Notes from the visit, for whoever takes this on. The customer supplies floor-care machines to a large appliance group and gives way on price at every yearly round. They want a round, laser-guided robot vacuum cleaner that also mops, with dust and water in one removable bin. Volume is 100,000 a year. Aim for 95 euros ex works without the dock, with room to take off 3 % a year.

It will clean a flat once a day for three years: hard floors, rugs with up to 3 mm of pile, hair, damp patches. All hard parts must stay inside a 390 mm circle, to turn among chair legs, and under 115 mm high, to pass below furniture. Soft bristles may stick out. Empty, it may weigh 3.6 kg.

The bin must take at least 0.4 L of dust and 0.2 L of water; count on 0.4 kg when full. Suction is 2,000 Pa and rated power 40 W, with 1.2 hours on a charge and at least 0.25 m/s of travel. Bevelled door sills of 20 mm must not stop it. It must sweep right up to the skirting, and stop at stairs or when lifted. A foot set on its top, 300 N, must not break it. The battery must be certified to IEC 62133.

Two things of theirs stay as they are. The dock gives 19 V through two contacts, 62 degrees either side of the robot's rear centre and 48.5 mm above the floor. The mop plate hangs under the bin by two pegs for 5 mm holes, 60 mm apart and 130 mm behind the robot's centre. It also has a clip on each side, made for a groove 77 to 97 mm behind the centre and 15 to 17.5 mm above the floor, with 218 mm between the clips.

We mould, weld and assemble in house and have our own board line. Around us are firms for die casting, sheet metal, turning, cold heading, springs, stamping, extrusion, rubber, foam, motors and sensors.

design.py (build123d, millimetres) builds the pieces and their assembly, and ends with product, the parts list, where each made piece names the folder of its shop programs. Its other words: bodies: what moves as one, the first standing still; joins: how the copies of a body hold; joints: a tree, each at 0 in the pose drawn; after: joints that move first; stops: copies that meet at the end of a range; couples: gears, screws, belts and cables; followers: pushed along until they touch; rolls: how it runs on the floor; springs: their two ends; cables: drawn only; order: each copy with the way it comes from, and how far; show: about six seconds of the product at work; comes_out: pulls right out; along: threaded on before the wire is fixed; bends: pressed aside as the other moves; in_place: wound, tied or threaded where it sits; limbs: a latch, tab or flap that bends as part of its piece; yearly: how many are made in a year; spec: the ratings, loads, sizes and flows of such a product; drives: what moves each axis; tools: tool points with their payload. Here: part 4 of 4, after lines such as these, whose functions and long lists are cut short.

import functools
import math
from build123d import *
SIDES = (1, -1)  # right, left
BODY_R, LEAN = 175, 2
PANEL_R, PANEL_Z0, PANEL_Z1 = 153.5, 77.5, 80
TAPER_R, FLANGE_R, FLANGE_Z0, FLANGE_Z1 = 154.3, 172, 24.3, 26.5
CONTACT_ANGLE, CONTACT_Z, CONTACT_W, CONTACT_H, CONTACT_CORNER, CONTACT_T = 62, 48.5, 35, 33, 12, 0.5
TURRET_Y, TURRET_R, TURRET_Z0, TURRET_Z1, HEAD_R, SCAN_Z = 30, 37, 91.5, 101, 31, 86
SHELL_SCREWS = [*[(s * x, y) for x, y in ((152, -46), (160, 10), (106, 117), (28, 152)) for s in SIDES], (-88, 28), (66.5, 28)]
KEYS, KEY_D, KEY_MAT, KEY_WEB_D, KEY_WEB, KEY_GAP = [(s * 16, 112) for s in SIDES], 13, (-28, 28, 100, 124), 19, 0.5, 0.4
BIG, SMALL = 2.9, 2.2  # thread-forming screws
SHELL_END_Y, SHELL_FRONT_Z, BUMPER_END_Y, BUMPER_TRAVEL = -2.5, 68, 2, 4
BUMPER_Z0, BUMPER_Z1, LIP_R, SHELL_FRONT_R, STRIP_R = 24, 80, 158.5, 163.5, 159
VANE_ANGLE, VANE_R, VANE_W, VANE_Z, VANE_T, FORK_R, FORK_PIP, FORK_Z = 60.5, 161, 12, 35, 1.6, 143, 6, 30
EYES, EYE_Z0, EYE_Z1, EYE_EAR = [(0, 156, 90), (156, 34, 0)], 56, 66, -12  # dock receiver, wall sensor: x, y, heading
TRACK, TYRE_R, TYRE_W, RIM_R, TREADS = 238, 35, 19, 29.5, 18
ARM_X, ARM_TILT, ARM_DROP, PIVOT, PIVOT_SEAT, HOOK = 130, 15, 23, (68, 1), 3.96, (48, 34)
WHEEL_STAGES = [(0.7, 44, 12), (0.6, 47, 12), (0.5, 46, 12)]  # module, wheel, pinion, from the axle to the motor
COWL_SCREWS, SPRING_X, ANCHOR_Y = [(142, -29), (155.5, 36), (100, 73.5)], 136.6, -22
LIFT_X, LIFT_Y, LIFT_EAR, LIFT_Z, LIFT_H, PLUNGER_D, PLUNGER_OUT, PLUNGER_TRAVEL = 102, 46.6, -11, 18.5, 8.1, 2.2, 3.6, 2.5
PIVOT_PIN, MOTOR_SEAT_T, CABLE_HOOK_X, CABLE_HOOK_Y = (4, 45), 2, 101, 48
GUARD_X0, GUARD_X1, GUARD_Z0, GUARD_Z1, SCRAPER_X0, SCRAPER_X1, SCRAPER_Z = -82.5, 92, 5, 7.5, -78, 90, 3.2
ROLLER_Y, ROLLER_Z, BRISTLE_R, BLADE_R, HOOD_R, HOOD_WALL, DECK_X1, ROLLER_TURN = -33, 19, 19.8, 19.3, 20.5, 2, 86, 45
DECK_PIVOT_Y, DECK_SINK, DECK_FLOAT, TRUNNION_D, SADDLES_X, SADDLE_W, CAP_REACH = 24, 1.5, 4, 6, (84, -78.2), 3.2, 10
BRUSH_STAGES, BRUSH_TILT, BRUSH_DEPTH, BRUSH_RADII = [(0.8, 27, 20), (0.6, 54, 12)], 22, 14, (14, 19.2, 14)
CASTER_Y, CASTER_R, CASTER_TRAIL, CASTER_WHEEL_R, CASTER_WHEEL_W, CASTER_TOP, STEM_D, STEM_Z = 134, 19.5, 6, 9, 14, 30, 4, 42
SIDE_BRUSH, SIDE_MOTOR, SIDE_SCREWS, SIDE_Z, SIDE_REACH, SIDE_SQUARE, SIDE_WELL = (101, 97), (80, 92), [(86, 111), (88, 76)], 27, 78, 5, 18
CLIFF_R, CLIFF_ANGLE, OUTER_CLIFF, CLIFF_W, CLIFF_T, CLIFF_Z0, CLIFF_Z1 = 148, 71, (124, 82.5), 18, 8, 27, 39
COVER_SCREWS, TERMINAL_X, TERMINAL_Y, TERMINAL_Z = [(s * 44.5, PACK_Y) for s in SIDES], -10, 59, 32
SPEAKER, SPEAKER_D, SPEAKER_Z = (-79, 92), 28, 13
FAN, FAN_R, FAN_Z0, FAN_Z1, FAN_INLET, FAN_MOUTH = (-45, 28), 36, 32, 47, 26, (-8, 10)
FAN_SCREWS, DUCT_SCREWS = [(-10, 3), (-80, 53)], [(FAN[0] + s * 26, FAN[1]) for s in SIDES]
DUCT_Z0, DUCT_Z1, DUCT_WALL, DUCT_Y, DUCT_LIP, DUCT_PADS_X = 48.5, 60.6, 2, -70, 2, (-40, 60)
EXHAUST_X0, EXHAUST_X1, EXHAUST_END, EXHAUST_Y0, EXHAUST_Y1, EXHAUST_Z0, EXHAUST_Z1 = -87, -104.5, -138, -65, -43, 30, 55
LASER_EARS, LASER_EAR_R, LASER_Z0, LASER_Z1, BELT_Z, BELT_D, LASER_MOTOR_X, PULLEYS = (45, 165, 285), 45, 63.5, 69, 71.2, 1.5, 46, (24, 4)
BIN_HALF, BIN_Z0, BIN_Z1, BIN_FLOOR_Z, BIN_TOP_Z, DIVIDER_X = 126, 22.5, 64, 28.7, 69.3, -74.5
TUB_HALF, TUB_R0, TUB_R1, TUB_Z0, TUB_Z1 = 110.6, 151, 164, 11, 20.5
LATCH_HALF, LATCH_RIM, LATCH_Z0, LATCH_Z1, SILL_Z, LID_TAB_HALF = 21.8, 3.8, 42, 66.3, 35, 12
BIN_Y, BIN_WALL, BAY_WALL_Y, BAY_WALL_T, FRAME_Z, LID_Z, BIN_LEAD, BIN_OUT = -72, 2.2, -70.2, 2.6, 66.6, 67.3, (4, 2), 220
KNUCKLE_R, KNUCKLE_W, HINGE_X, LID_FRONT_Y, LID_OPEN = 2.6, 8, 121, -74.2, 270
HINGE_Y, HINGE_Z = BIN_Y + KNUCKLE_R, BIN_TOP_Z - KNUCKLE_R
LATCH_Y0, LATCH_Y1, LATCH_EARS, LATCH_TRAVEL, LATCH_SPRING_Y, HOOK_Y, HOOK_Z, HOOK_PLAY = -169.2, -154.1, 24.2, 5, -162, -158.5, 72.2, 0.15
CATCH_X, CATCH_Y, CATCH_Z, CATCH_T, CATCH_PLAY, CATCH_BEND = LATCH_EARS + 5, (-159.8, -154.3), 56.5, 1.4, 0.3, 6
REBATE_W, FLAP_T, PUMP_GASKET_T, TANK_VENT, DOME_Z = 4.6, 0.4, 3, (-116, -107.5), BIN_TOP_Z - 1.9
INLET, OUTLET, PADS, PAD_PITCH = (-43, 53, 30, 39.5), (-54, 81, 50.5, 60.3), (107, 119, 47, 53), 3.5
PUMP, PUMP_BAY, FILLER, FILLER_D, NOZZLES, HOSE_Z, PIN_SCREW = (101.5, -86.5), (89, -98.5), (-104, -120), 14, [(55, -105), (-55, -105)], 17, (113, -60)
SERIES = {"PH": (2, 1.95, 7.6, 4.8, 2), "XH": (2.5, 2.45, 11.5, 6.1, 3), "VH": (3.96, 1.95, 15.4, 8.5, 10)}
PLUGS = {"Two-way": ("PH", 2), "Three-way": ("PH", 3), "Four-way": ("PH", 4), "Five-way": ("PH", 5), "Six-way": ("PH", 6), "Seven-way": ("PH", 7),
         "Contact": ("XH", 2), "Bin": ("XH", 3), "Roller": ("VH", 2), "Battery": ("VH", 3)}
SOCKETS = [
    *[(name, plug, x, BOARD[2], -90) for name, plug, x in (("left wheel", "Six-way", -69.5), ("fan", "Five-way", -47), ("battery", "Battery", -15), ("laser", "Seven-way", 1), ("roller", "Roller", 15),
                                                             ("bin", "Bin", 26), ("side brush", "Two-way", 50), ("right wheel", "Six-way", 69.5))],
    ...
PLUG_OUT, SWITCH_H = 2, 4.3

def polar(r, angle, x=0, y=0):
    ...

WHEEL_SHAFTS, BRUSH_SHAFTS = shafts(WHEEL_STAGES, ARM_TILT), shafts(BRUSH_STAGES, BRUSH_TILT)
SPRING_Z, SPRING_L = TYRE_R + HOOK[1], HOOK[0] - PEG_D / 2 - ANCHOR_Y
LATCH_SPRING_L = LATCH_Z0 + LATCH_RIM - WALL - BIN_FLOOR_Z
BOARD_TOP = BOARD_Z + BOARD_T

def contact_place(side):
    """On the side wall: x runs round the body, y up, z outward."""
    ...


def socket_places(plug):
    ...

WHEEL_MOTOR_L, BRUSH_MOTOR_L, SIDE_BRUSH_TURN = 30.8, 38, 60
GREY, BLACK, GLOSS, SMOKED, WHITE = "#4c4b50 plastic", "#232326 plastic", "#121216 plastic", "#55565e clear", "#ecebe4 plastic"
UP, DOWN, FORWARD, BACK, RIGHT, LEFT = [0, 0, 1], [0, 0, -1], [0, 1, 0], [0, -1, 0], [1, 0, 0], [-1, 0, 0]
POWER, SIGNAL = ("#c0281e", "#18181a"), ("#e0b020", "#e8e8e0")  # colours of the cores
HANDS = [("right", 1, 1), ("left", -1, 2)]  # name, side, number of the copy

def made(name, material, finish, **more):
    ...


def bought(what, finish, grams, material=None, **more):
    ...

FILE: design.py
def tapped(d, pitch, places, z0, z1):
    return [{"male": False, "d": d, "pitch": pitch, "from": [x, y, z0], "to": [x, y, z1]} for x, y in places]


def copies(name, count, first=1):
    return [f"{name}-{k}" for k in range(first, first + count)]


def put(what, way, travel, **more):
    return {"put": what if isinstance(what, list) else [what], "from": way, "travel": travel, **more}


def group(name, first, *steps):
    return {"group": name, "steps": [{"put": first if isinstance(first, list) else [first]}, *steps]}


def hinge(name, on, at, axis, **more):
    return {"name": name, "type": "hinge", "on": on, "moves": name, "at": list(at), "axis": axis, **more}

def arm_point(side, point, out=0):
    return [side * (ARM_X + out), point[0], TYRE_R + point[1]]


def case_point(point):
    return [DECK_X1, ROLLER_Y + point[0], ROLLER_Z + point[1]]


def wheel_module(hand, side, n):
    """The steps that build one wheel module."""
    out, inward, Hand = [side, 0, 0], [-side, 0, 0], hand.capitalize()
    return group(
        f"{hand} wheel module", f"{Hand} wheel arm-1",
        put(copies("Gear pin", 2, 2 * n - 1), out, 20),
        put([f"Axle bearing outer ring-{n}", f"Axle bearing inner ring-{n}"], out, 25),
        group(f"{hand} motor", [f"Wheel motor-{n}", f"Wheel motor rotor-{n}"]),
        put(f"@{hand} motor", inward, 40),
        put(copies("Wheel motor screw", 2, 2 * n - 1), out, 25),
        put(f"Wheel pinion-{n}", out, 20),
        # The tyre is injection moulded over the hub
        group(f"{hand} wheel", f"Wheel hub-{n}", {"put": [f"Tyre-{n}"], "in_place": "poured"}, put(f"Wheel axle-{n}", inward, 45)),
        put(f"@{hand} wheel", inward, 45),
        put(f"Wheel output gear-{n}", out, 25),
        put(f"Wheel first gear-{n}", out, 25),
        put(f"Wheel second gear-{n}", out, 25),
        group(f"{hand} gear lid", f"{Hand} gear lid-1", put(f"Axle bush-{n}", inward, 10)),
        put(f"@{hand} gear lid", out, 15),
        put(copies("Gear lid screw", 3, 3 * n - 2), out, 15),
        put(f"{Hand} wheel housing-1", UP, 60),
        put(f"Pivot pin-{n}", out, 50),
        put(f"Wheel spring-{n}", UP, 15),
    )


def wires(d, colours, through):
    """Cores that run side by side through the same points."""
    places, sides, side = [Vector(point[1]) for point in through], [], Vector(RIGHT)
    for k, (_, _, *way) in enumerate(through):
        heading = Vector(way[0]) if way and not way[0][2] else places[min(k + 1, len(places) - 1)] - places[max(k - 1, 0)]
        across = heading.cross(Vector(UP))
        if across.length > 0.1:
            side = across.normalized() * (1 if across.dot(side) >= 0 else -1)
        sides.append(side)
    shifts = [(d + 0.1) * (n - (len(colours) - 1) / 2) for n in range(len(colours))]
    return [{"d": d, "finish": f"{colour} plastic",
             "through": [[body, [round(v, 2) for v in place + side * shift], *way] for (body, _, *way), place, side in zip(through, places, sides)]}
            for colour, shift in zip(colours, shifts)]


def lead(d, colours, start, way, *points, to, body="frame"):
    """A harness from a part, through points in the body, to its socket on the main board."""
    _, plug, x, y, heading = next(s for s in SOCKETS if s[0] == to)
    mouth = ["frame", [*polar(PLUG_OUT, heading, x, y), BOARD_TOP + SERIES[PLUGS[plug][0]][3] / 2], [*polar(-1, heading), 0]]
    return wires(d, colours, [[body, start, way], *[["frame", p] for p in points], mouth])


def handed_leads(hand, s):
    plug, tab = polar(9.2, ARM_TILT + 90, *WHEEL_SHAFTS[-1]), (contact_place(s) * Pos(s * 14, 0, -3.6)).position
    inner, fork = polar(CLIFF_R, CLIFF_ANGLE), polar(VANE_R - 7, VANE_ANGLE)
    loop = [(s * x, y, z) for x, y, z in ((112, -47, 66.5), (99, -30, 66.5), (96, -4, 66.5), (85, 6, 66.5), (75, -6, 66.5), (80, -26, 66), (91, -38, 63.5), (101, -28, 61), (101, 0, 62))]
    return [
        *lead(1.3, POWER, arm_point(s, plug, -WHEEL_MOTOR_L - 7), [-s, 0, 0], (s * 80, 42, 58), (s * 71, 47, 60), (s * 69.5, 58, 61), to=f"{hand} wheel", body=f"{hand} arm"),
        *lead(0.9, SIGNAL, (s * (LIFT_X - 2.9), LIFT_Y + 3, LIFT_Z + 3), [-s, 0, 0], (s * 90, 51, 23), (s * 88, 53, 36), (s * 89, 64, 50), (s * 90, 77, 58), (s * 86, 83, 61), to=f"{hand} lift"),
        *lead(1.5, [POWER[s < 0]], tuple(tab), [-s * 0.92, 0.4, 0], (s * 147, -62, 55), (s * 136, -55, 62), *loop, (s * 102, 22, 65.5),
              (s * (CABLE_HOOK_X + 3.3), CABLE_HOOK_Y, 66), (s * 99, 76, 64), (s * 92, 89, 62), to=f"{hand} contact"),
        *lead(0.9, SIGNAL, (s * OUTER_CLIFF[0], OUTER_CLIFF[1], CLIFF_Z1), UP, (s * 119, 87, 47), (s * 103, 104, 51), (s * 90, 113, 59), to=f"{hand} outer cliff"),
        *lead(0.9, SIGNAL, (s * inner[0], inner[1], CLIFF_Z1), UP, (s * 48, 144, 47), (s * 47, 149, 55), (s * 46, 144, 60.7), to=f"{hand} inner cliff"),
        *lead(0.9, SIGNAL, (s * fork[0], fork[1], 2 * VANE_Z - FORK_Z), UP, (s * 80, 129, 47), (s * 88, 124, 54), (s * 86, 125.5, 60.7), to=f"{hand} bumper"),
    ]


SOCKET_COPIES = [c for plug in PLUGS for c in copies(f"{plug} socket", len(socket_places(plug)))]
BOARD_PARTS = [*SOCKET_COPIES, *copies("Key switch", 2), "Navigation computer-1"]
WHEEL_MOTOR = "DC motor 370, 12 V 4 W, 5600 rpm, 6 mN m, with knurled shaft and Hall encoder"
BRUSH_MOTOR = "DC motor 385, 14.4 V 10 W, 8000 rpm, 12 mN m, with knurled shaft"
SIDE_DRIVE = "geared DC motor 14.4 V 1.5 W, 40:1, 180 rpm"
BLOWER = "brushless motor with blower fan, 14.4 V 20 W, 2000 Pa, with driver, ball bearings, speed signal and two brass inserts"
LASER = "laser distance sensor unit 5 V 2 W, 360 degrees, with DC motor and belt"
MICROSWITCH = "changeover microswitch 30 V 0.1 A on carrier"
MOTOR_PITCH = [(0, s * 8.5) for s in SIDES], [(0, s * 8) for s in SIDES]

product = {
    "name": "Robot vacuum cleaner with laser navigation and a dust and water bin",
    "yearly": 100000,
    "pieces": {
        **made("Chassis", "ABS", "#3c3b40 plastic"),
        **made("Upper shell", "PC-ABS", GREY),
        **made("Top panel", "PC-ABS", GLOSS),
        **made("Keypad", "silicone", "#38383c rubber"),
        **made("Turret guard", "PC-ABS", GLOSS),
        **made("Charging contact", "brass C260", "nickel", set=True),
        **made("Bumper", "PC-ABS", GREY),
        **made("Bumper window", "PC", "#1a1016 clear"),
        **made("Bumper strip", "ABS", GREY),
        **made("Bumper spring", "stainless spring steel 301", "stainless steel", flexible=True),
        **made("Right wheel arm", "PA6-GF30", BLACK), **made("Left wheel arm", "PA6-GF30", BLACK),
        **made("Right gear lid", "PA6-GF30", BLACK), **made("Left gear lid", "PA6-GF30", BLACK),
        **made("Right wheel housing", "PA6-GF30", BLACK), **made("Left wheel housing", "PA6-GF30", BLACK),
        **made("Wheel hub", "ABS", BLACK),
        **made("Tyre", "TPE", "#1c1c1f rubber"),
        **made("Wheel axle", "cold-heading steel C10C", "zinc steel"),
        **made("Axle bush", "sintered bronze", "bronze"), **made("Pivot pin", "stainless steel 304", "stainless steel"),
        **made("Wheel output gear", "acetal (POM)", WHITE), **made("Wheel second gear", "acetal (POM)", WHITE),
        **made("Wheel first gear", "acetal (POM)", WHITE), **made("Wheel pinion", "acetal (POM)", WHITE),
        **made("Wheel spring", "stainless steel 304", "stainless steel"),
        **made("Caster fork", "acetal (POM)", BLACK), **made("Caster roller", "PA6", "#6a6a6e plastic"),
        **made("Caster stem", "cold-heading steel C10C", "zinc steel"), **made("Caster pin", "stainless steel 304", "stainless steel"),
        **made("Counterweight", "mild steel S235", "zinc steel"),
        **made("Brush deck", "PA6-GF30", BLACK), **made("Brush gear case", "PA6-GF30", BLACK), **made("Brush gear lid", "PA6-GF30", BLACK),
        **made("Brush output gear", "acetal (POM)", WHITE), **made("Brush first gear", "acetal (POM)", WHITE), **made("Brush pinion", "acetal (POM)", WHITE),
        **made("Pivot cap", "ABS", BLACK),
        **made("Bellows", "rubber EPDM", "black rubber", flexible=True),
        **made("Roller core", "ABS", "#8c8c90 plastic"), **made("Roller blade", "TPE", "#b4b4b8 rubber"),
        **made("Drive cap", "ABS", "#8c8c90 plastic"), **made("Idle cap", "ABS", "#8c8c90 plastic"), **made("Roller end block", "ABS", "#8c8c90 plastic"),
        **made("Brush guard", "ABS", BLACK), **made("Scraper", "rubber EPDM", "black rubber"),
        **made("Side brush hub", "TPE", BLACK),
        **made("Fan gasket", "foam", "black foam"), **made("Mouth gasket", "rubber EPDM", "black rubber"), **made("Muffler", "foam", "black foam"),
        **made("Suction duct", "ABS", BLACK), **made("Suction duct lid", "ABS", BLACK), **made("Exhaust duct", "ABS", BLACK), **made("Exhaust duct lid", "ABS", BLACK),
        **made("Battery pad", "foam", "black foam"), **made("Battery cover", "ABS", "#3c3b40 plastic"),
        **made("Main board", "FR4", "green"),
        **made("Bin body", "PC", SMOKED), **made("Bin base", "PC", "#3a3a40 plastic"), **made("Bin top", "PC", SMOKED), **made("Bin lid", "PC", SMOKED),
        **made("Hinge pin", "stainless steel 304", "stainless steel"), **made("Lid gasket", "rubber EPDM", "black rubber"),
        **made("Filter box", "ABS", WHITE), **made("Filter gasket", "rubber EPDM", "black rubber"), **made("Mesh frame", "ABS", WHITE), **made("Prefilter", "foam", "black foam"),
        **made("Bin latch", "ABS", "#b4b3b6 plastic"), **made("Latch spring", "stainless steel 304", "stainless steel"),
        **made("Fill plug", "silicone", "#38383c rubber"), **made("Inlet flap", "rubber EPDM", "#55555a rubber"), **made("Pump gasket", "foam", "black foam"),
        **{f"{name} screw": {"bought": "TAPPING 2.9x9.5"} for name in ("Shell", "Panel", "Housing", "Side drive", "Fan", "Laser", "Board")},
        **{f"{name} screw": {"bought": "TAPPING 2.2x6.5"} for name in ("Terminal", "Leaf", "Bumper switch", "Gear lid", "Lift switch", "Brush lid", "Gear case", "Cap", "Exhaust", "Cover", "Board middle", "Sensor", "Spring pin")},
        "Strip screw": bought("countersunk thread-forming screw ISO 7050 2.2 x 6.5", "zinc steel", 0.2, threads=[{"male": True, "d": SMALL, "pitch": -0.8, "from": [0, 0, -1.1], "to": [0, 0, -6.5]}]),
        # The machine screws come with a locking patch on their thread
        "Wheel motor screw": {"bought": "ISO7045 M3x5"}, "Duct screw": {"bought": "ISO7045 M3x6"}, "Weight screw": {"bought": "ISO7045 M3x6"},
        "Brush motor screw": {"bought": "ISO7045 M2.5x5"}, "Side brush screw": {"bought": "ISO7045 M2.5x8"},
        "Gear pin": {"bought": "ISO2338 2x16"}, "Brush gear pin": {"bought": "ISO2338 3x16"}, "Roller pin": bought("grooved pin ISO 8742 3 x 16, knurled over its middle third", "steel", 0.9),
        **{f"{name} bearing {which} ring": {"bought": f"BEARING {size}"} for name, size in (("Axle", 685), ("Drive", 6800), ("Idle", 683)) for which in ("inner", "outer")},
        "Wheel motor": bought(WHEEL_MOTOR, "zinc steel", 42, threads=tapped(3, 0.5, MOTOR_PITCH[0], 0, -4)),
        "Wheel motor rotor": bought(WHEEL_MOTOR, "blackened steel", 16),
        "Brush motor": bought(BRUSH_MOTOR, "zinc steel", 56, threads=tapped(2.5, 0.45, MOTOR_PITCH[1], 0, -4)),
        "Brush motor rotor": bought(BRUSH_MOTOR, "steel", 26),
        "Side gearmotor": bought(SIDE_DRIVE, "#9a9a9e plastic", 48),
        "Side gearmotor shaft": bought(SIDE_DRIVE, WHITE, 4, threads=tapped(2.5, 0.45, [(0, 0)], 9, 17)),
        "Blower": bought(BLOWER, "#dcdce0 plastic", 115, threads=tapped(3, 0.5, [(x - FAN[0], y - FAN[1]) for x, y in DUCT_SCREWS], DUCT_Z0, DUCT_Z0 - 4.8)),
        "Impeller": bought(BLOWER, BLACK, 35),
        "Laser base": bought(LASER, BLACK, 75), "Laser head": bought(LASER, GLOSS, 60), "Laser motor": bought(LASER, "zinc steel", 24),
        "Laser pulley": bought(LASER, "brass", 0.8), "Laser belt": bought(LASER, "black rubber", 1, "rubber"),
        "Battery pack": bought("lithium-ion battery pack 14.4 V 3350 mAh, four 18650 cells, with 10 A protection board, thermistor, contact pads and key groove", "#2a5db0 plastic", 210),
        "Battery terminal": bought("three-way leaf-spring battery connector 10 A, gold-plated", BLACK, 1.5),
        "Vent membrane": bought("self-adhesive ePTFE vent 8 mm", WHITE, 0.02),
        "Bristle strip": bought("nylon strip brush with T foot, 145 long", "#1c1c1f plastic", 3, "PA6"),
        "Side tuft": bought("nylon bristle tuft, 59 long", "#2c2c30 plastic", 0.4, "PA6"),
        "Filter": bought("HEPA filter 142 x 38 x 8 with foam edge band", "#f2f2ee plastic", 14),
        "Filter mesh": bought("nylon filter mesh, 0.15 mm, cut 139 x 35", WHITE, 0.3, "PA6"),
        "Pump": bought("diaphragm water pump 5 V 1 W, with check valves and two outlets", WHITE, 22),
        "Nozzle": bought("hose elbow 2.6 mm with drip nozzle", WHITE, 0.2, "ABS"),
        "Contact pads": bought("three-pad contact block 1 A, gold-plated", BLACK, 1),
        "Spring pins": bought("three-way spring-pin connector 1 A, gold-plated", BLACK, 2),
        "Cliff sensor": bought("infrared cliff sensor module 3.3 V", "#30101a plastic", 3),
        "Infrared sensor": bought("infrared sender and receiver module 3.3 V", "#30101a plastic", 3),
        "Bumper switch": bought("slotted opto switch module 3.3 V", BLACK, 2),
        "Lift switch": bought(MICROSWITCH, BLACK, 2), "Lift switch plunger": bought(MICROSWITCH, WHITE, 0.1),
        "Speaker": bought("speaker 28 mm 8 ohm 1 W", "zinc steel", 8),
        "Navigation computer": bought("computer module 5 V 2.5 W with Wi-Fi, shield and heat sink", "aluminium", 15),
        "Key switch": bought("tactile switch 6 x 6 x 4.3, 12 V 50 mA", BLACK, 0.3),
        **{f"{plug} socket": bought(f"JST {series} connector, {ways} ways, side entry, {SERIES[series][4]} A, with plug", WHITE, round(0.075 * SERIES[series][0] * ways, 2)) for plug, (series, ways) in PLUGS.items()},
    },
    "bodies": {
        "frame": ["Chassis-1"],
        **{f"{hand} {name}": parts for hand, _, n in HANDS for name, parts in {
            "arm": [f"{hand.capitalize()} wheel arm-1", f"{hand.capitalize()} gear lid-1", f"Axle bearing outer ring-{n}", f"Axle bush-{n}", f"Wheel motor-{n}",
                    *copies("Gear pin", 2, 2 * n - 1), *copies("Wheel motor screw", 2, 2 * n - 1), *copies("Gear lid screw", 3, 3 * n - 2)],
            "wheel": [f"Wheel hub-{n}", f"Tyre-{n}", f"Wheel axle-{n}", f"Axle bearing inner ring-{n}", f"Wheel output gear-{n}"],
            "second gear": [f"Wheel second gear-{n}"], "first gear": [f"Wheel first gear-{n}"], "rotor": [f"Wheel motor rotor-{n}", f"Wheel pinion-{n}"],
            "plunger": [f"Lift switch plunger-{n}"]}.items()},
        "caster": ["Caster fork-1", "Caster stem-1", "Caster pin-1"],
        "caster roller": ["Caster roller-1"],
        "deck": ["Brush deck-1", "Brush gear case-1", "Brush gear lid-1", "Brush gear pin-1", "Drive bearing outer ring-1", "Brush motor-1", *copies("Brush motor screw", 2), *copies("Brush lid screw", 3),
                 *copies("Gear case screw", 2), "Roller end block-1", "Idle bearing outer ring-1", "Brush guard-1", "Scraper-1"],
        "roller": ["Roller core-1", *copies("Roller blade", 2), *copies("Bristle strip", 2), "Drive cap-1", "Idle cap-1", "Roller pin-1", "Idle bearing inner ring-1", "Brush output gear-1", "Drive bearing inner ring-1"],
        "brush gear": ["Brush first gear-1"],
        "brush rotor": ["Brush motor rotor-1", "Brush pinion-1"],
        "side brush": ["Side gearmotor shaft-1", "Side brush hub-1", *copies("Side tuft", 3), "Side brush screw-1"],
        "fan": ["Impeller-1"],
        "laser head": ["Laser head-1"],
        "laser pulley": ["Laser pulley-1"],
        "bumper": ["Bumper-1", "Bumper window-1", "Bumper strip-1", *copies("Strip screw", 6)],
        "bin": ["Bin body-1", "Bin base-1", "Bin top-1", *copies("Hinge pin", 2), "Fill plug-1", "Vent membrane-1", "Inlet flap-1", "Pump-1", "Pump gasket-1", *copies("Nozzle", 2), "Contact pads-1", "Latch spring-1",
                "Filter box-1", "Filter gasket-1", "Filter-1", "Prefilter-1", "Filter mesh-1", "Mesh frame-1"],
        "latch": ["Bin latch-1"],
        "lid": ["Bin lid-1", "Lid gasket-1"],
    },
    "joins": [
        *[[c, "Upper shell-1", "stake"] for c in copies("Charging contact", 2)],  # their tabs are folded over
        ["Bumper window-1", "Bumper-1", "glue"],
        *[join for hand, _, n in HANDS for join in (
            [f"Tyre-{n}", f"Wheel hub-{n}", "overmould"], [f"Wheel axle-{n}", f"Wheel hub-{n}", "press"], [f"Wheel axle-{n}", f"Axle bearing inner ring-{n}", "press"],
            [f"Wheel axle-{n}", f"Wheel output gear-{n}", "press"], [f"Axle bearing outer ring-{n}", f"{hand.capitalize()} wheel arm-1", "press"],
            [f"Axle bush-{n}", f"{hand.capitalize()} gear lid-1", "press"], [f"Wheel pinion-{n}", f"Wheel motor rotor-{n}", "press"],
            [f"Pivot pin-{n}", f"{hand.capitalize()} wheel housing-1", "press"], *[[pin, f"{hand.capitalize()} wheel arm-1", "press"] for pin in copies("Gear pin", 2, 2 * n - 1)])],
        ["Caster stem-1", "Caster fork-1", "press"], ["Caster pin-1", "Caster fork-1", "press"],
        ["Brush gear pin-1", "Brush gear case-1", "press"], ["Drive bearing outer ring-1", "Brush gear case-1", "press"], ["Brush output gear-1", "Drive bearing inner ring-1", "press"],
        ["Brush pinion-1", "Brush motor rotor-1", "press"], ["Drive cap-1", "Roller core-1", "glue"], ["Idle cap-1", "Roller core-1", "glue"],
        ["Roller pin-1", "Idle cap-1", "press"], ["Roller pin-1", "Idle bearing inner ring-1", "press"], ["Idle bearing outer ring-1", "Roller end block-1", "press"],
        ["Brush guard-1", "Brush deck-1", "snap"], ["Scraper-1", "Brush guard-1", "glue"], ["Bellows-1", "Brush deck-1", "glue"],
        *[[c, "Side brush hub-1", "overmould"] for c in copies("Side tuft", 3)],
        # Plastics are welded ultrasonically; their energy directors are left out
        ["Suction duct lid-1", "Suction duct-1", "weld"], ["Exhaust duct lid-1", "Exhaust duct-1", "weld"], ["Bin base-1", "Bin body-1", "weld"], ["Bin top-1", "Bin body-1", "weld"],
        # Gaskets, pads and the vent are self-adhesive; speaker and cliff sensors take a bead of hot-melt
        ["Vent membrane-1", "Bin top-1", "glue"], ["Mouth gasket-1", "Suction duct-1", "glue"], ["Fan gasket-1", "Blower-1", "glue"], ["Battery pad-1", "Chassis-1", "glue"], ["Lid gasket-1", "Bin lid-1", "glue"], ["Pump gasket-1", "Bin body-1", "glue"],
        ["Muffler-1", "Exhaust duct-1", "glue"], ["Speaker-1", "Chassis-1", "glue"], ["Inlet flap-1", "Bin body-1", "glue"], ["Contact pads-1", "Bin body-1", "glue"],
        *[[c, "Chassis-1", "glue"] for c in copies("Cliff sensor", 4)],
        *[[c, "Main board-1", "solder"] for c in BOARD_PARTS],
        *[[c, "Bin top-1", "press"] for c in copies("Hinge pin", 2)], *[[c, "Bin base-1", "glue"] for c in copies("Nozzle", 2)],
        ["Fill plug-1", "Bin top-1", "press"], ["Filter box-1", "Bin body-1", "snap"], ["Mesh frame-1", "Filter box-1", "snap"], ["Filter gasket-1", "Filter box-1", "glue"], ["Filter mesh-1", "Mesh frame-1", "glue"],
    ],
    "joints": [
        *[joint for hand, s, _ in HANDS for joint in (
            hinge(f"{hand} arm", "frame", arm_point(s, PIVOT), RIGHT, range=[0, ARM_DROP], lifted=True),
            {"name": f"{hand} plunger", "type": "slide", "on": "frame", "moves": f"{hand} plunger", "at": [s * LIFT_X, LIFT_Y, LIFT_Z + LIFT_H], "axis": DOWN, "range": [0, PLUNGER_TRAVEL]},
            *[hinge(f"{hand} {name}", f"{hand} arm", arm_point(s, p), LEFT) for name, p in zip(("wheel", "second gear", "first gear", "rotor"), WHEEL_SHAFTS)])],
        hinge("caster", "frame", (0, CASTER_Y, CASTER_TOP), UP),
        hinge("caster roller", "caster", (0, CASTER_Y - CASTER_TRAIL, CASTER_WHEEL_R), LEFT),
        # The deck rides on its roller and lip; it follows a dip of 1.5 and a rug of 4
        hinge("deck", "frame", (0, DECK_PIVOT_Y, ROLLER_Z), LEFT, range=[-DECK_SINK, DECK_FLOAT], holds_by="load", lifted=True),
        # The roller turns as the wheels do, and throws the dirt back against the scraper and up into the spout
        *[hinge(name, "deck", case_point(p), LEFT) for name, p in zip(("roller", "brush gear", "brush rotor"), BRUSH_SHAFTS)],
        hinge("side brush", "frame", (*SIDE_BRUSH, SIDE_Z), UP),
        hinge("fan", "frame", (*FAN, FAN_Z0), DOWN),
        hinge("laser head", "frame", (0, TURRET_Y, BELT_Z), DOWN),
        hinge("laser pulley", "frame", (LASER_MOTOR_X, TURRET_Y, BELT_Z), DOWN),
        # The bumper floats: a knock from up to 90 degrees either side shifts it that way, and only the barrier on that side trips. The joint gives its straight travel
        {"name": "bumper", "type": "slide", "on": "frame", "moves": "bumper", "at": [0, BODY_R, BUMPER_Z0], "axis": BACK, "range": [0, BUMPER_TRAVEL]},
        {"name": "bin", "type": "slide", "on": "frame", "moves": "bin", "at": [0, BIN_Y, FLANGE_Z1], "axis": BACK, "range": [0, BIN_OUT], "comes_out": True, "after": {"latch": LATCH_TRAVEL}},
        {"name": "latch", "type": "slide", "on": "bin", "moves": "latch", "at": [0, LATCH_SPRING_Y, LATCH_Z0], "axis": DOWN, "range": [0, LATCH_TRAVEL]},
        hinge("lid", "bin", (0, HINGE_Y, HINGE_Z), LEFT, range=[0, LID_OPEN], lifted=True, after={"latch": LATCH_TRAVEL, "bin": BIN_OUT, **{f"{hand} catch": CATCH_BEND for hand, _, _ in HANDS}}, holds_by=["Bin lid-1", "Bin top-1"]),
    ],
    "stops": [
        *[{"joint": f"{hand} arm", "at": at, "between": [f"{hand.capitalize()} wheel arm-1", other]} for hand, _, _ in HANDS for at, other in ((0, f"{hand.capitalize()} wheel housing-1"), (ARM_DROP, "Chassis-1"))],
        {"joint": "deck", "at": -DECK_SINK, "between": ["Brush deck-1", "Chassis-1"]}, {"joint": "deck", "at": DECK_FLOAT, "between": ["Brush deck-1", "Suction duct-1"]},
        {"joint": "bumper", "at": 0, "between": ["Bumper strip-1", "Chassis-1"]}, {"joint": "bumper", "at": BUMPER_TRAVEL, "between": ["Bumper-1", "Chassis-1"]},
        {"joint": "bin", "at": 0, "between": ["Bin body-1", "Bellows-1"]},
        {"joint": "latch", "at": 0, "between": ["Bin latch-1", "Bin top-1"]}, {"joint": "latch", "at": LATCH_TRAVEL, "between": ["Bin latch-1", "Bin body-1"]},
        {"joint": "lid", "at": LID_OPEN, "between": ["Bin lid-1", "Bin body-1"]},
    ],
    "couples": [
        *[{"follows": f"{hand} {follower}", "drive": f"{hand} {driver}", "ratio": -wheel / pinion, "between": [f"Wheel {small}-{n}", f"Wheel {large}-{n}"]}
          for hand, _, n in HANDS
          for (follower, driver, small, large), (_, wheel, pinion) in zip((("second gear", "wheel", "second gear", "output gear"), ("first gear", "second gear", "first gear", "second gear"), ("rotor", "first gear", "pinion", "first gear")), WHEEL_STAGES)],
        {"follows": "brush gear", "drive": "roller", "ratio": -BRUSH_STAGES[0][1] / BRUSH_STAGES[0][2], "between": ["Brush first gear-1", "Brush output gear-1"]},
        {"follows": "brush rotor", "drive": "brush gear", "ratio": -BRUSH_STAGES[1][1] / BRUSH_STAGES[1][2], "between": ["Brush pinion-1", "Brush first gear-1"]},
        {"follows": "laser pulley", "drive": "laser head", "between": ["Laser pulley-1", "Laser head-1"], "belt": "Laser belt-1"},
    ],
    "followers": [{"joint": f"{hand} plunger", "between": [f"Lift switch plunger-{n}", f"Wheel motor-{n}"], "toward": -1} for hand, _, n in HANDS],
    "drives": [
        # Wheels: 6 mN m x 55 x 0.73; roller: 12 mN m x 6.1 x 0.85
        *[{"joint": f"{hand} wheel", "by": [f"Wheel motor-{n}", f"Wheel motor rotor-{n}"], "rated": 0.24, "peak": 0.8, "speed": 490} for hand, _, n in HANDS],
        {"joint": "roller", "by": ["Brush motor-1", "Brush motor rotor-1"], "rated": 0.06, "peak": 0.25, "speed": 7800},
        {"joint": "side brush", "by": ["Side gearmotor-1", "Side gearmotor shaft-1"], "rated": 0.03, "peak": 0.1, "speed": 1080},
        {"joint": "fan", "by": ["Blower-1", "Impeller-1"], "rated": 0.009, "peak": 0.015, "speed": 102000},
        {"joint": "laser head", "by": ["Laser motor-1", "Laser pulley-1"], "rated": 0.004, "peak": 0.012, "speed": 1800},
    ],
    "tools": [{"on": "Bin body-1", "at": [0, -115, 40], "payload_kg": 0.4}],
    "rolls": {"along": FORWARD, "wheels": [["right wheel", "Tyre-1"], ["left wheel", "Tyre-2"], ["caster roller", "Caster roller-1"]]},
    "springs": [
        *[{"copy": f"Wheel spring-{n}", "from": ["frame", [s * SPRING_X, ANCHOR_Y, SPRING_Z]], "to": [f"{hand} arm", [s * SPRING_X, ANCHOR_Y + SPRING_L, SPRING_Z]]} for hand, s, n in HANDS],
        {"copy": "Latch spring-1", "from": ["bin", [0, LATCH_SPRING_Y, BIN_FLOOR_Z]], "to": ["latch", [0, LATCH_SPRING_Y, BIN_FLOOR_Z + LATCH_SPRING_L]]},
    ],
    "bends": [["Bumper spring-1", "Bumper-1"], ["Bellows-1", "Brush deck-1"], ["Bellows-1", "Bin body-1"], ["Mouth gasket-1", "Bin body-1"], ["Mouth gasket-1", "Bin top-1"]],  # the bellows' rim travels with the deck's spout
    "limbs": [
        # The keys go straight down on their webs, 0.4 to the switch and 0.25 with it
        *[{"name": f"{name} key", "of": "Keypad-1", "box": [[x - 6.6, y - 6.6, BOARD_TOP + SWITCH_H], [x + 6.6, y + 6.6, PANEL_Z1 + 1]],
           "at": [x, y - KEY_WEB_D / 2, PANEL_Z0 - KEY_WEB / 2], "axis": LEFT, "range": [0, 2]} for name, (x, y) in zip(("home", "start"), KEYS)],
        *[{"name": f"{hand} catch", "of": "Bin lid-1", "box": [[s * CATCH_X - 2.5, CATCH_Y[0] - 0.5, CATCH_Z - 5], [s * CATCH_X + 2.5, CATCH_Y[1] + 0.5, LID_Z - 0.5]],
           "at": [s * (CATCH_X + CATCH_PLAY + CATCH_T / 2), sum(CATCH_Y) / 2, LID_Z - 0.5], "axis": [0, -s, 0], "range": [0, CATCH_BEND]} for hand, s, _ in HANDS],
        {"name": "inlet flap", "of": "Inlet flap-1", "box": [[INLET[0] - 3, INLET[2] - 2, -1], [INLET[1] + 3, INLET[3] + 1, 2]], "at": [0, BIN_Y - 2.25 - FLAP_T / 2, INLET[3] + 1], "axis": LEFT, "range": [0, 60]},
    ],
    # Rails: 14.4 V from the pack through its terminal and a 10 A fuse, 2.8 A in work and 8 A with every motor stalled; 5 V 1.2 A and 3.3 V 0.4 A from the main board; 19 V 1.2 A from the dock by the two contact wires.
    # The start key or the dock wakes the board, and the controller holds it on; switched off, only the charger's 25 uA hang on the pack. The charger regulates by itself: 0.75 A, 16.8 V, with the pack's thermistor.
    # 14.4 V, behind a switch that the controller and the lift switches must both allow: wheel motors (a bridge each, limited to 1.4 A) by the wheel leads, which also bring back the Hall encoders;
    # roller (a bridge, limited to 3 A), side brush (MOSFET, shunt and resettable fuse) and the fan (its own driver) by their leads.
    # 5 V: navigation computer on the board; laser unit, its motor (MOSFET) and its data by the laser lead; pump (MOSFET) and bin detection by the bin lead and the spring pins; speaker by its lead.
    # 3.3 V: cliff, wall and dock sensors, bumper and lift switches, each by its lead to a controller input. The start key, a dropped wheel, a cliff or a missing bin stops all drivers.
    # The five leads of the shell (contacts, laser, dock, wall) have service loops: they are plugged in and hooked with the shell held 120 above the chassis.
    "cables": [
        *[core for hand, s, _ in HANDS for core in handed_leads(hand, s)],
        *lead(1.8, POWER, (TERMINAL_X, TERMINAL_Y + 6, TERMINAL_Z + 8), UP, (-11, 60, 47), (-13, 53, 53), (-15, 56, 60), to="battery"),
        *lead(1.3, POWER, (FAN[0] + 26, FAN[1], 19.5), RIGHT, (-8, 31, 24), (-5, 40, 38), (-16, 47, 51), (-32, 54, 56), (-45, 59, 60), to="fan"),
        *lead(1.1, POWER, (5, TURRET_Y - 10, LASER_Z0 - 2.4), BACK, (6, 6, 54), (8, 4, 39), (10, 18, 29), (11, 40, 29), (12, 50, 38), (11, 40, 46), (9, 26, 39), (6, 16, 46), (3, 26, 53), (1, 44, 55), (1, 57, 60), to="laser"),
        *lead(1.5, POWER, (DECK_X1 - BRUSH_MOTOR_L - 3, *case_point(polar(9, BRUSH_TILT + 90, *BRUSH_SHAFTS[-1]))[1:]), LEFT, (42, -6, 43), (30, -8, 45), (21, 4, 46), (19, 25, 48), (17, 45, 55), (15, 57, 60), to="roller", body="deck"),
        *lead(1.1, POWER, (PIN_SCREW[0] - 4, PIN_SCREW[1] - 3.5, 51), FORWARD, (104, -50, 55), (88, -22, 56), (62, 6, 55), (36, 20, 48), (26, 38, 51), (26, 56, 59), to="bin"),
        *lead(1.1, POWER, (SIDE_MOTOR[0], SIDE_MOTOR[1] - 12.2, SIDE_Z + 20), BACK, (74, 64, 47), (60, 53, 50), (51, 57, 58), to="side brush"),
        *lead(0.9, SIGNAL, (*SPEAKER, SPEAKER_Z + 7), UP, (-83, 95, 38), (-91, 101, 53), (-87, 103, 60.4), to="speaker"),
        *lead(0.9, SIGNAL, (EYES[0][0], EYES[0][1] - 3.5, 64.5), BACK, (8, 143, 66), (28, 135, 67), (48, 122, 67), (50, 102, 67), (38, 95, 67), (28, 106, 67), (24, 126, 63.5), (15, 140, 60), (5, 145, 60), to="dock"),
        *lead(0.9, SIGNAL, (EYES[1][0], EYES[1][1] + 8, 60), FORWARD, (153.5, 60, 58), (146, 78, 59), (130, 93, 64), (113, 103, 65), (103, 92, 66), (112, 81, 66), (126, 82, 60), (124, 94, 55), (100, 102, 58), to="wall"),
        # In the bin: the pump's leads, a link from the 5 V pad to the third pad, which tells the controller that the bin is in, and two silicone hoses to the nozzles
        *wires(0.9, POWER, [["bin", [PUMP[0] + 9, PUMP[1], 57], RIGHT], ["bin", [119, -84, 54]], ["bin", [116, BIN_Y - 4, 50], FORWARD]]),
        *wires(0.9, SIGNAL[:1], [["bin", [PIN_SCREW[0] + PAD_PITCH, BIN_Y - 4, PADS[2] + 1], BACK], ["bin", [PIN_SCREW[0], BIN_Y - 4 - PAD_PITCH, PADS[2] + 1], LEFT],
                                 ["bin", [PIN_SCREW[0] - PAD_PITCH, BIN_Y - 4, PADS[2] + 1], FORWARD]]),
        {"d": 3.4, "finish": "clear rubber", "through": [["bin", [PUMP[0] - 6.3, PUMP[1] - 2, HOSE_Z], LEFT], ["bin", [NOZZLES[0][0] + 7, NOZZLES[0][1], HOSE_Z], LEFT]]},
        {"d": 3.4, "finish": "clear rubber", "through": [["bin", [PUMP[0] - 6.3, PUMP[1] + 2, HOSE_Z], LEFT], ["bin", [20, -88, HOSE_Z]], ["bin", [NOZZLES[1][0] + 7, NOZZLES[1][1], HOSE_Z], LEFT]]},
    ],
    "order": [
        {"put": ["Chassis-1"]},
        group("caster", "Caster fork-1", put("Caster roller-1", DOWN, 25), put("Caster pin-1", RIGHT, 35)),
        put("@caster", DOWN, 35), put("Caster stem-1", UP, 25),
        put("Battery terminal-1", UP, 30), put("Terminal screw-1", UP, 25),
        put(copies("Cliff sensor", 4), UP, 25), put("Speaker-1", UP, 15),
        put("Counterweight-1", UP, 30), put(copies("Weight screw", 2), DOWN, 45),
        put(copies("Bumper switch", 2), UP, 15), put(copies("Bumper switch screw", 2), UP, 15),
        *[put([f"Lift switch-{n}", f"Lift switch plunger-{n}"], UP, 20) for _, _, n in HANDS], put(copies("Lift switch screw", 2), UP, 20),
        put("Bumper spring-1", UP, 15), put(copies("Leaf screw", 2), UP, 15),
        group("side drive", ["Side gearmotor-1", "Side gearmotor shaft-1"]),
        put("@side drive", UP, 45), put(copies("Side drive screw", 2), UP, 35),
        *[step for hand, s, n in HANDS for step in (wheel_module(hand, s, n), put(f"@{hand} wheel module", UP, 75))],
        put(copies("Housing screw", 6), DOWN, 35),
        group(
            "deck", "Brush deck-1",
            group(
                "brush drive", "Brush gear case-1",
                put("Brush gear pin-1", RIGHT, 20), put(["Drive bearing outer ring-1", "Drive bearing inner ring-1"], RIGHT, 20),
                group("brush motor", ["Brush motor-1", "Brush motor rotor-1"]), put("@brush motor", LEFT, 20), put(copies("Brush motor screw", 2), RIGHT, 20),
                put("Brush pinion-1", RIGHT, 15), put("Brush output gear-1", RIGHT, 20), put("Brush first gear-1", RIGHT, 20),
                put("Brush gear lid-1", RIGHT, 10), put(copies("Brush lid screw", 3), RIGHT, 15)),
            put("@brush drive", RIGHT, 50), put(copies("Gear case screw", 2), RIGHT, 25), put("Bellows-1", BACK, 15)),
        put("@deck", UP, 70), put(copies("Pivot cap", 2), UP, 60), put(copies("Cap screw", 2), UP, 60),
        group("exhaust", "Exhaust duct-1", put("Muffler-1", UP, 30), put("Exhaust duct lid-1", UP, 15)),
        group("blower", ["Blower-1", "Impeller-1"], put("Fan gasket-1", UP, 10)),
        group("air pump", "@blower", put("@exhaust", LEFT, 15)),
        put("@air pump", UP, 60), put(copies("Fan screw", 2), UP, 40), put(copies("Exhaust screw", 2), UP, 40),
        group("suction duct", "Suction duct-1", put("Suction duct lid-1", UP, 10), put("Mouth gasket-1", BACK, 10)),
        put("@suction duct", UP, 30), put(copies("Duct screw", 2), UP, 25),
        put("Spring pins-1", UP, 25), put("Spring pin screw-1", UP, 25),
        group("board", "Main board-1", put(BOARD_PARTS, UP, 15)),
        put("@board", UP, 20), put([*copies("Board screw", 4), "Board middle screw-1"], UP, 20),
        group(
            "bin", "Bin body-1",
            {"put": ["Contact pads-1"], "path": [[0, -5, 0], [0, 0, 25]]}, {"put": ["Inlet flap-1"], "path": [[0, -3, 0], [0, 0, 40]]},
            put("Pump gasket-1", UP, 40), put("Pump-1", UP, 55),
            group("base", "Bin base-1", put(copies("Nozzle", 2), UP, 15)), put("@base", DOWN, 20),
            put("Latch spring-1", UP, 40), put("Bin latch-1", UP, 40),
            group("bin top", "Bin top-1", put("Vent membrane-1", DOWN, 10)), put("@bin top", UP, 15), put("Fill plug-1", UP, 10),
            group("mesh", "Mesh frame-1", put("Filter mesh-1", UP, 10), put("Prefilter-1", UP, 10)),
            group("filter", "Filter box-1", put("Filter gasket-1", FORWARD, 10), put("Filter-1", DOWN, 20), put("@mesh", DOWN, 10)),
            {"put": ["@filter"], "path": [[0, -8, 0], [0, 0, 30]]},
            group("lid", "Bin lid-1", put("Lid gasket-1", DOWN, 10)), put("@lid", UP, 25),
            *[put(f"Hinge pin-{n}", [s, 0, 0], 15) for _, s, n in HANDS]),
        put("@bin", BACK, 110),
        group(
            "shell", "Upper shell-1",
            *[put(f"Charging contact-{n}", [*polar(1, s * CONTACT_ANGLE - 90), 0], 15) for _, s, n in HANDS],
            put("Keypad-1", UP, 20), put("Top panel-1", UP, 15), put(copies("Panel screw", 4), DOWN, 20), put("Turret guard-1", DOWN, 40),
            group("laser unit", ["Laser base-1", "Laser head-1", "Laser motor-1", "Laser pulley-1", "Laser belt-1"]),
            put("@laser unit", DOWN, 45), put(copies("Laser screw", 3), DOWN, 20),
            put(copies("Infrared sensor", 2), DOWN, 20), put(copies("Sensor screw", 2), DOWN, 20)),
        put("@shell", UP, 70), put(copies("Shell screw", len(SHELL_SCREWS)), DOWN, 70),
        group("bumper", "Bumper-1", put("Bumper window-1", BACK, 15)),
        put("@bumper", FORWARD, 180), put("Bumper strip-1", DOWN, 40), put(copies("Strip screw", 6), DOWN, 25),
        put("Battery pad-1", DOWN, 50), put("Battery pack-1", DOWN, 50), put("Battery cover-1", DOWN, 15), put(copies("Cover screw", 2), DOWN, 20),
        group(
            "roller", "Roller core-1",
            put("Drive cap-1", RIGHT, 15), put(copies("Roller blade", 2) + copies("Bristle strip", 2), LEFT, 150), put("Idle cap-1", LEFT, 15), put("Roller pin-1", LEFT, 20),
            group("end block", "Roller end block-1", put(["Idle bearing outer ring-1", "Idle bearing inner ring-1"], RIGHT, 10)), put("@end block", LEFT, 15)),
        {"put": ["@roller"], "path": [[-6, 0, 0], [0, 0, -50]]},
        group("guard", "Brush guard-1", put("Scraper-1", DOWN, 10)), put("@guard", DOWN, 25),
        # The hub is injection moulded over the tufts
        group("side brush", copies("Side tuft", 3), {"put": ["Side brush hub-1"], "in_place": "poured"}),
        put("@side brush", DOWN, 20), put("Side brush screw-1", DOWN, 20),
    ],
    "show": [
        {"move": {"laser head": 540, "fan": 3000, "roller": 720, "side brush": 360}, "seconds": 1, "steady": True},
        {"move": {"roll": 300, "laser head": 1620, "fan": 9000, "roller": 2160, "side brush": 1080}, "seconds": 2, "steady": True},
        {"move": {"bumper": BUMPER_TRAVEL, "deck": 3, "laser head": 1800}, "seconds": 0.3},
        {"move": {"roll": 0, "bumper": 0, "deck": 0, "laser head": 2520, "fan": 12000, "roller": 2880, "side brush": 1440}, "seconds": 1.5},
        {"move": {"latch": LATCH_TRAVEL}, "seconds": 0.3},
        {"move": {"bin": 110}, "seconds": 0.8},
        {"move": {"bin": 0}, "seconds": 0.7},
        {"move": {"latch": 0}, "seconds": 0.2},
    ],
    "spec": {"size": [2 * BODY_R, 2 * BODY_R, TURRET_Z1], "grams": 3200, "volts": 14.4, "watts": 40, "run_hours": 1.2, "flows": [
        {"of": "air", "in": [5, ROLLER_Y - 14, GUARD_Z1], "out": [0, BIN_Y - 30, 38], "open": {"inlet flap": 60}, "bore": 4},
        {"of": "air", "in": [0, DUCT_Y + 3, 55], "out": [EXHAUST_END + 20, (EXHAUST_Y0 + EXHAUST_Y1) / 2, 40], "bore": 4},
        {"of": "water", "in": [*FILLER, BIN_Z1 - 3], "out": [*PUMP, TUB_Z0 + 4], "bore": 0.5}]},
}
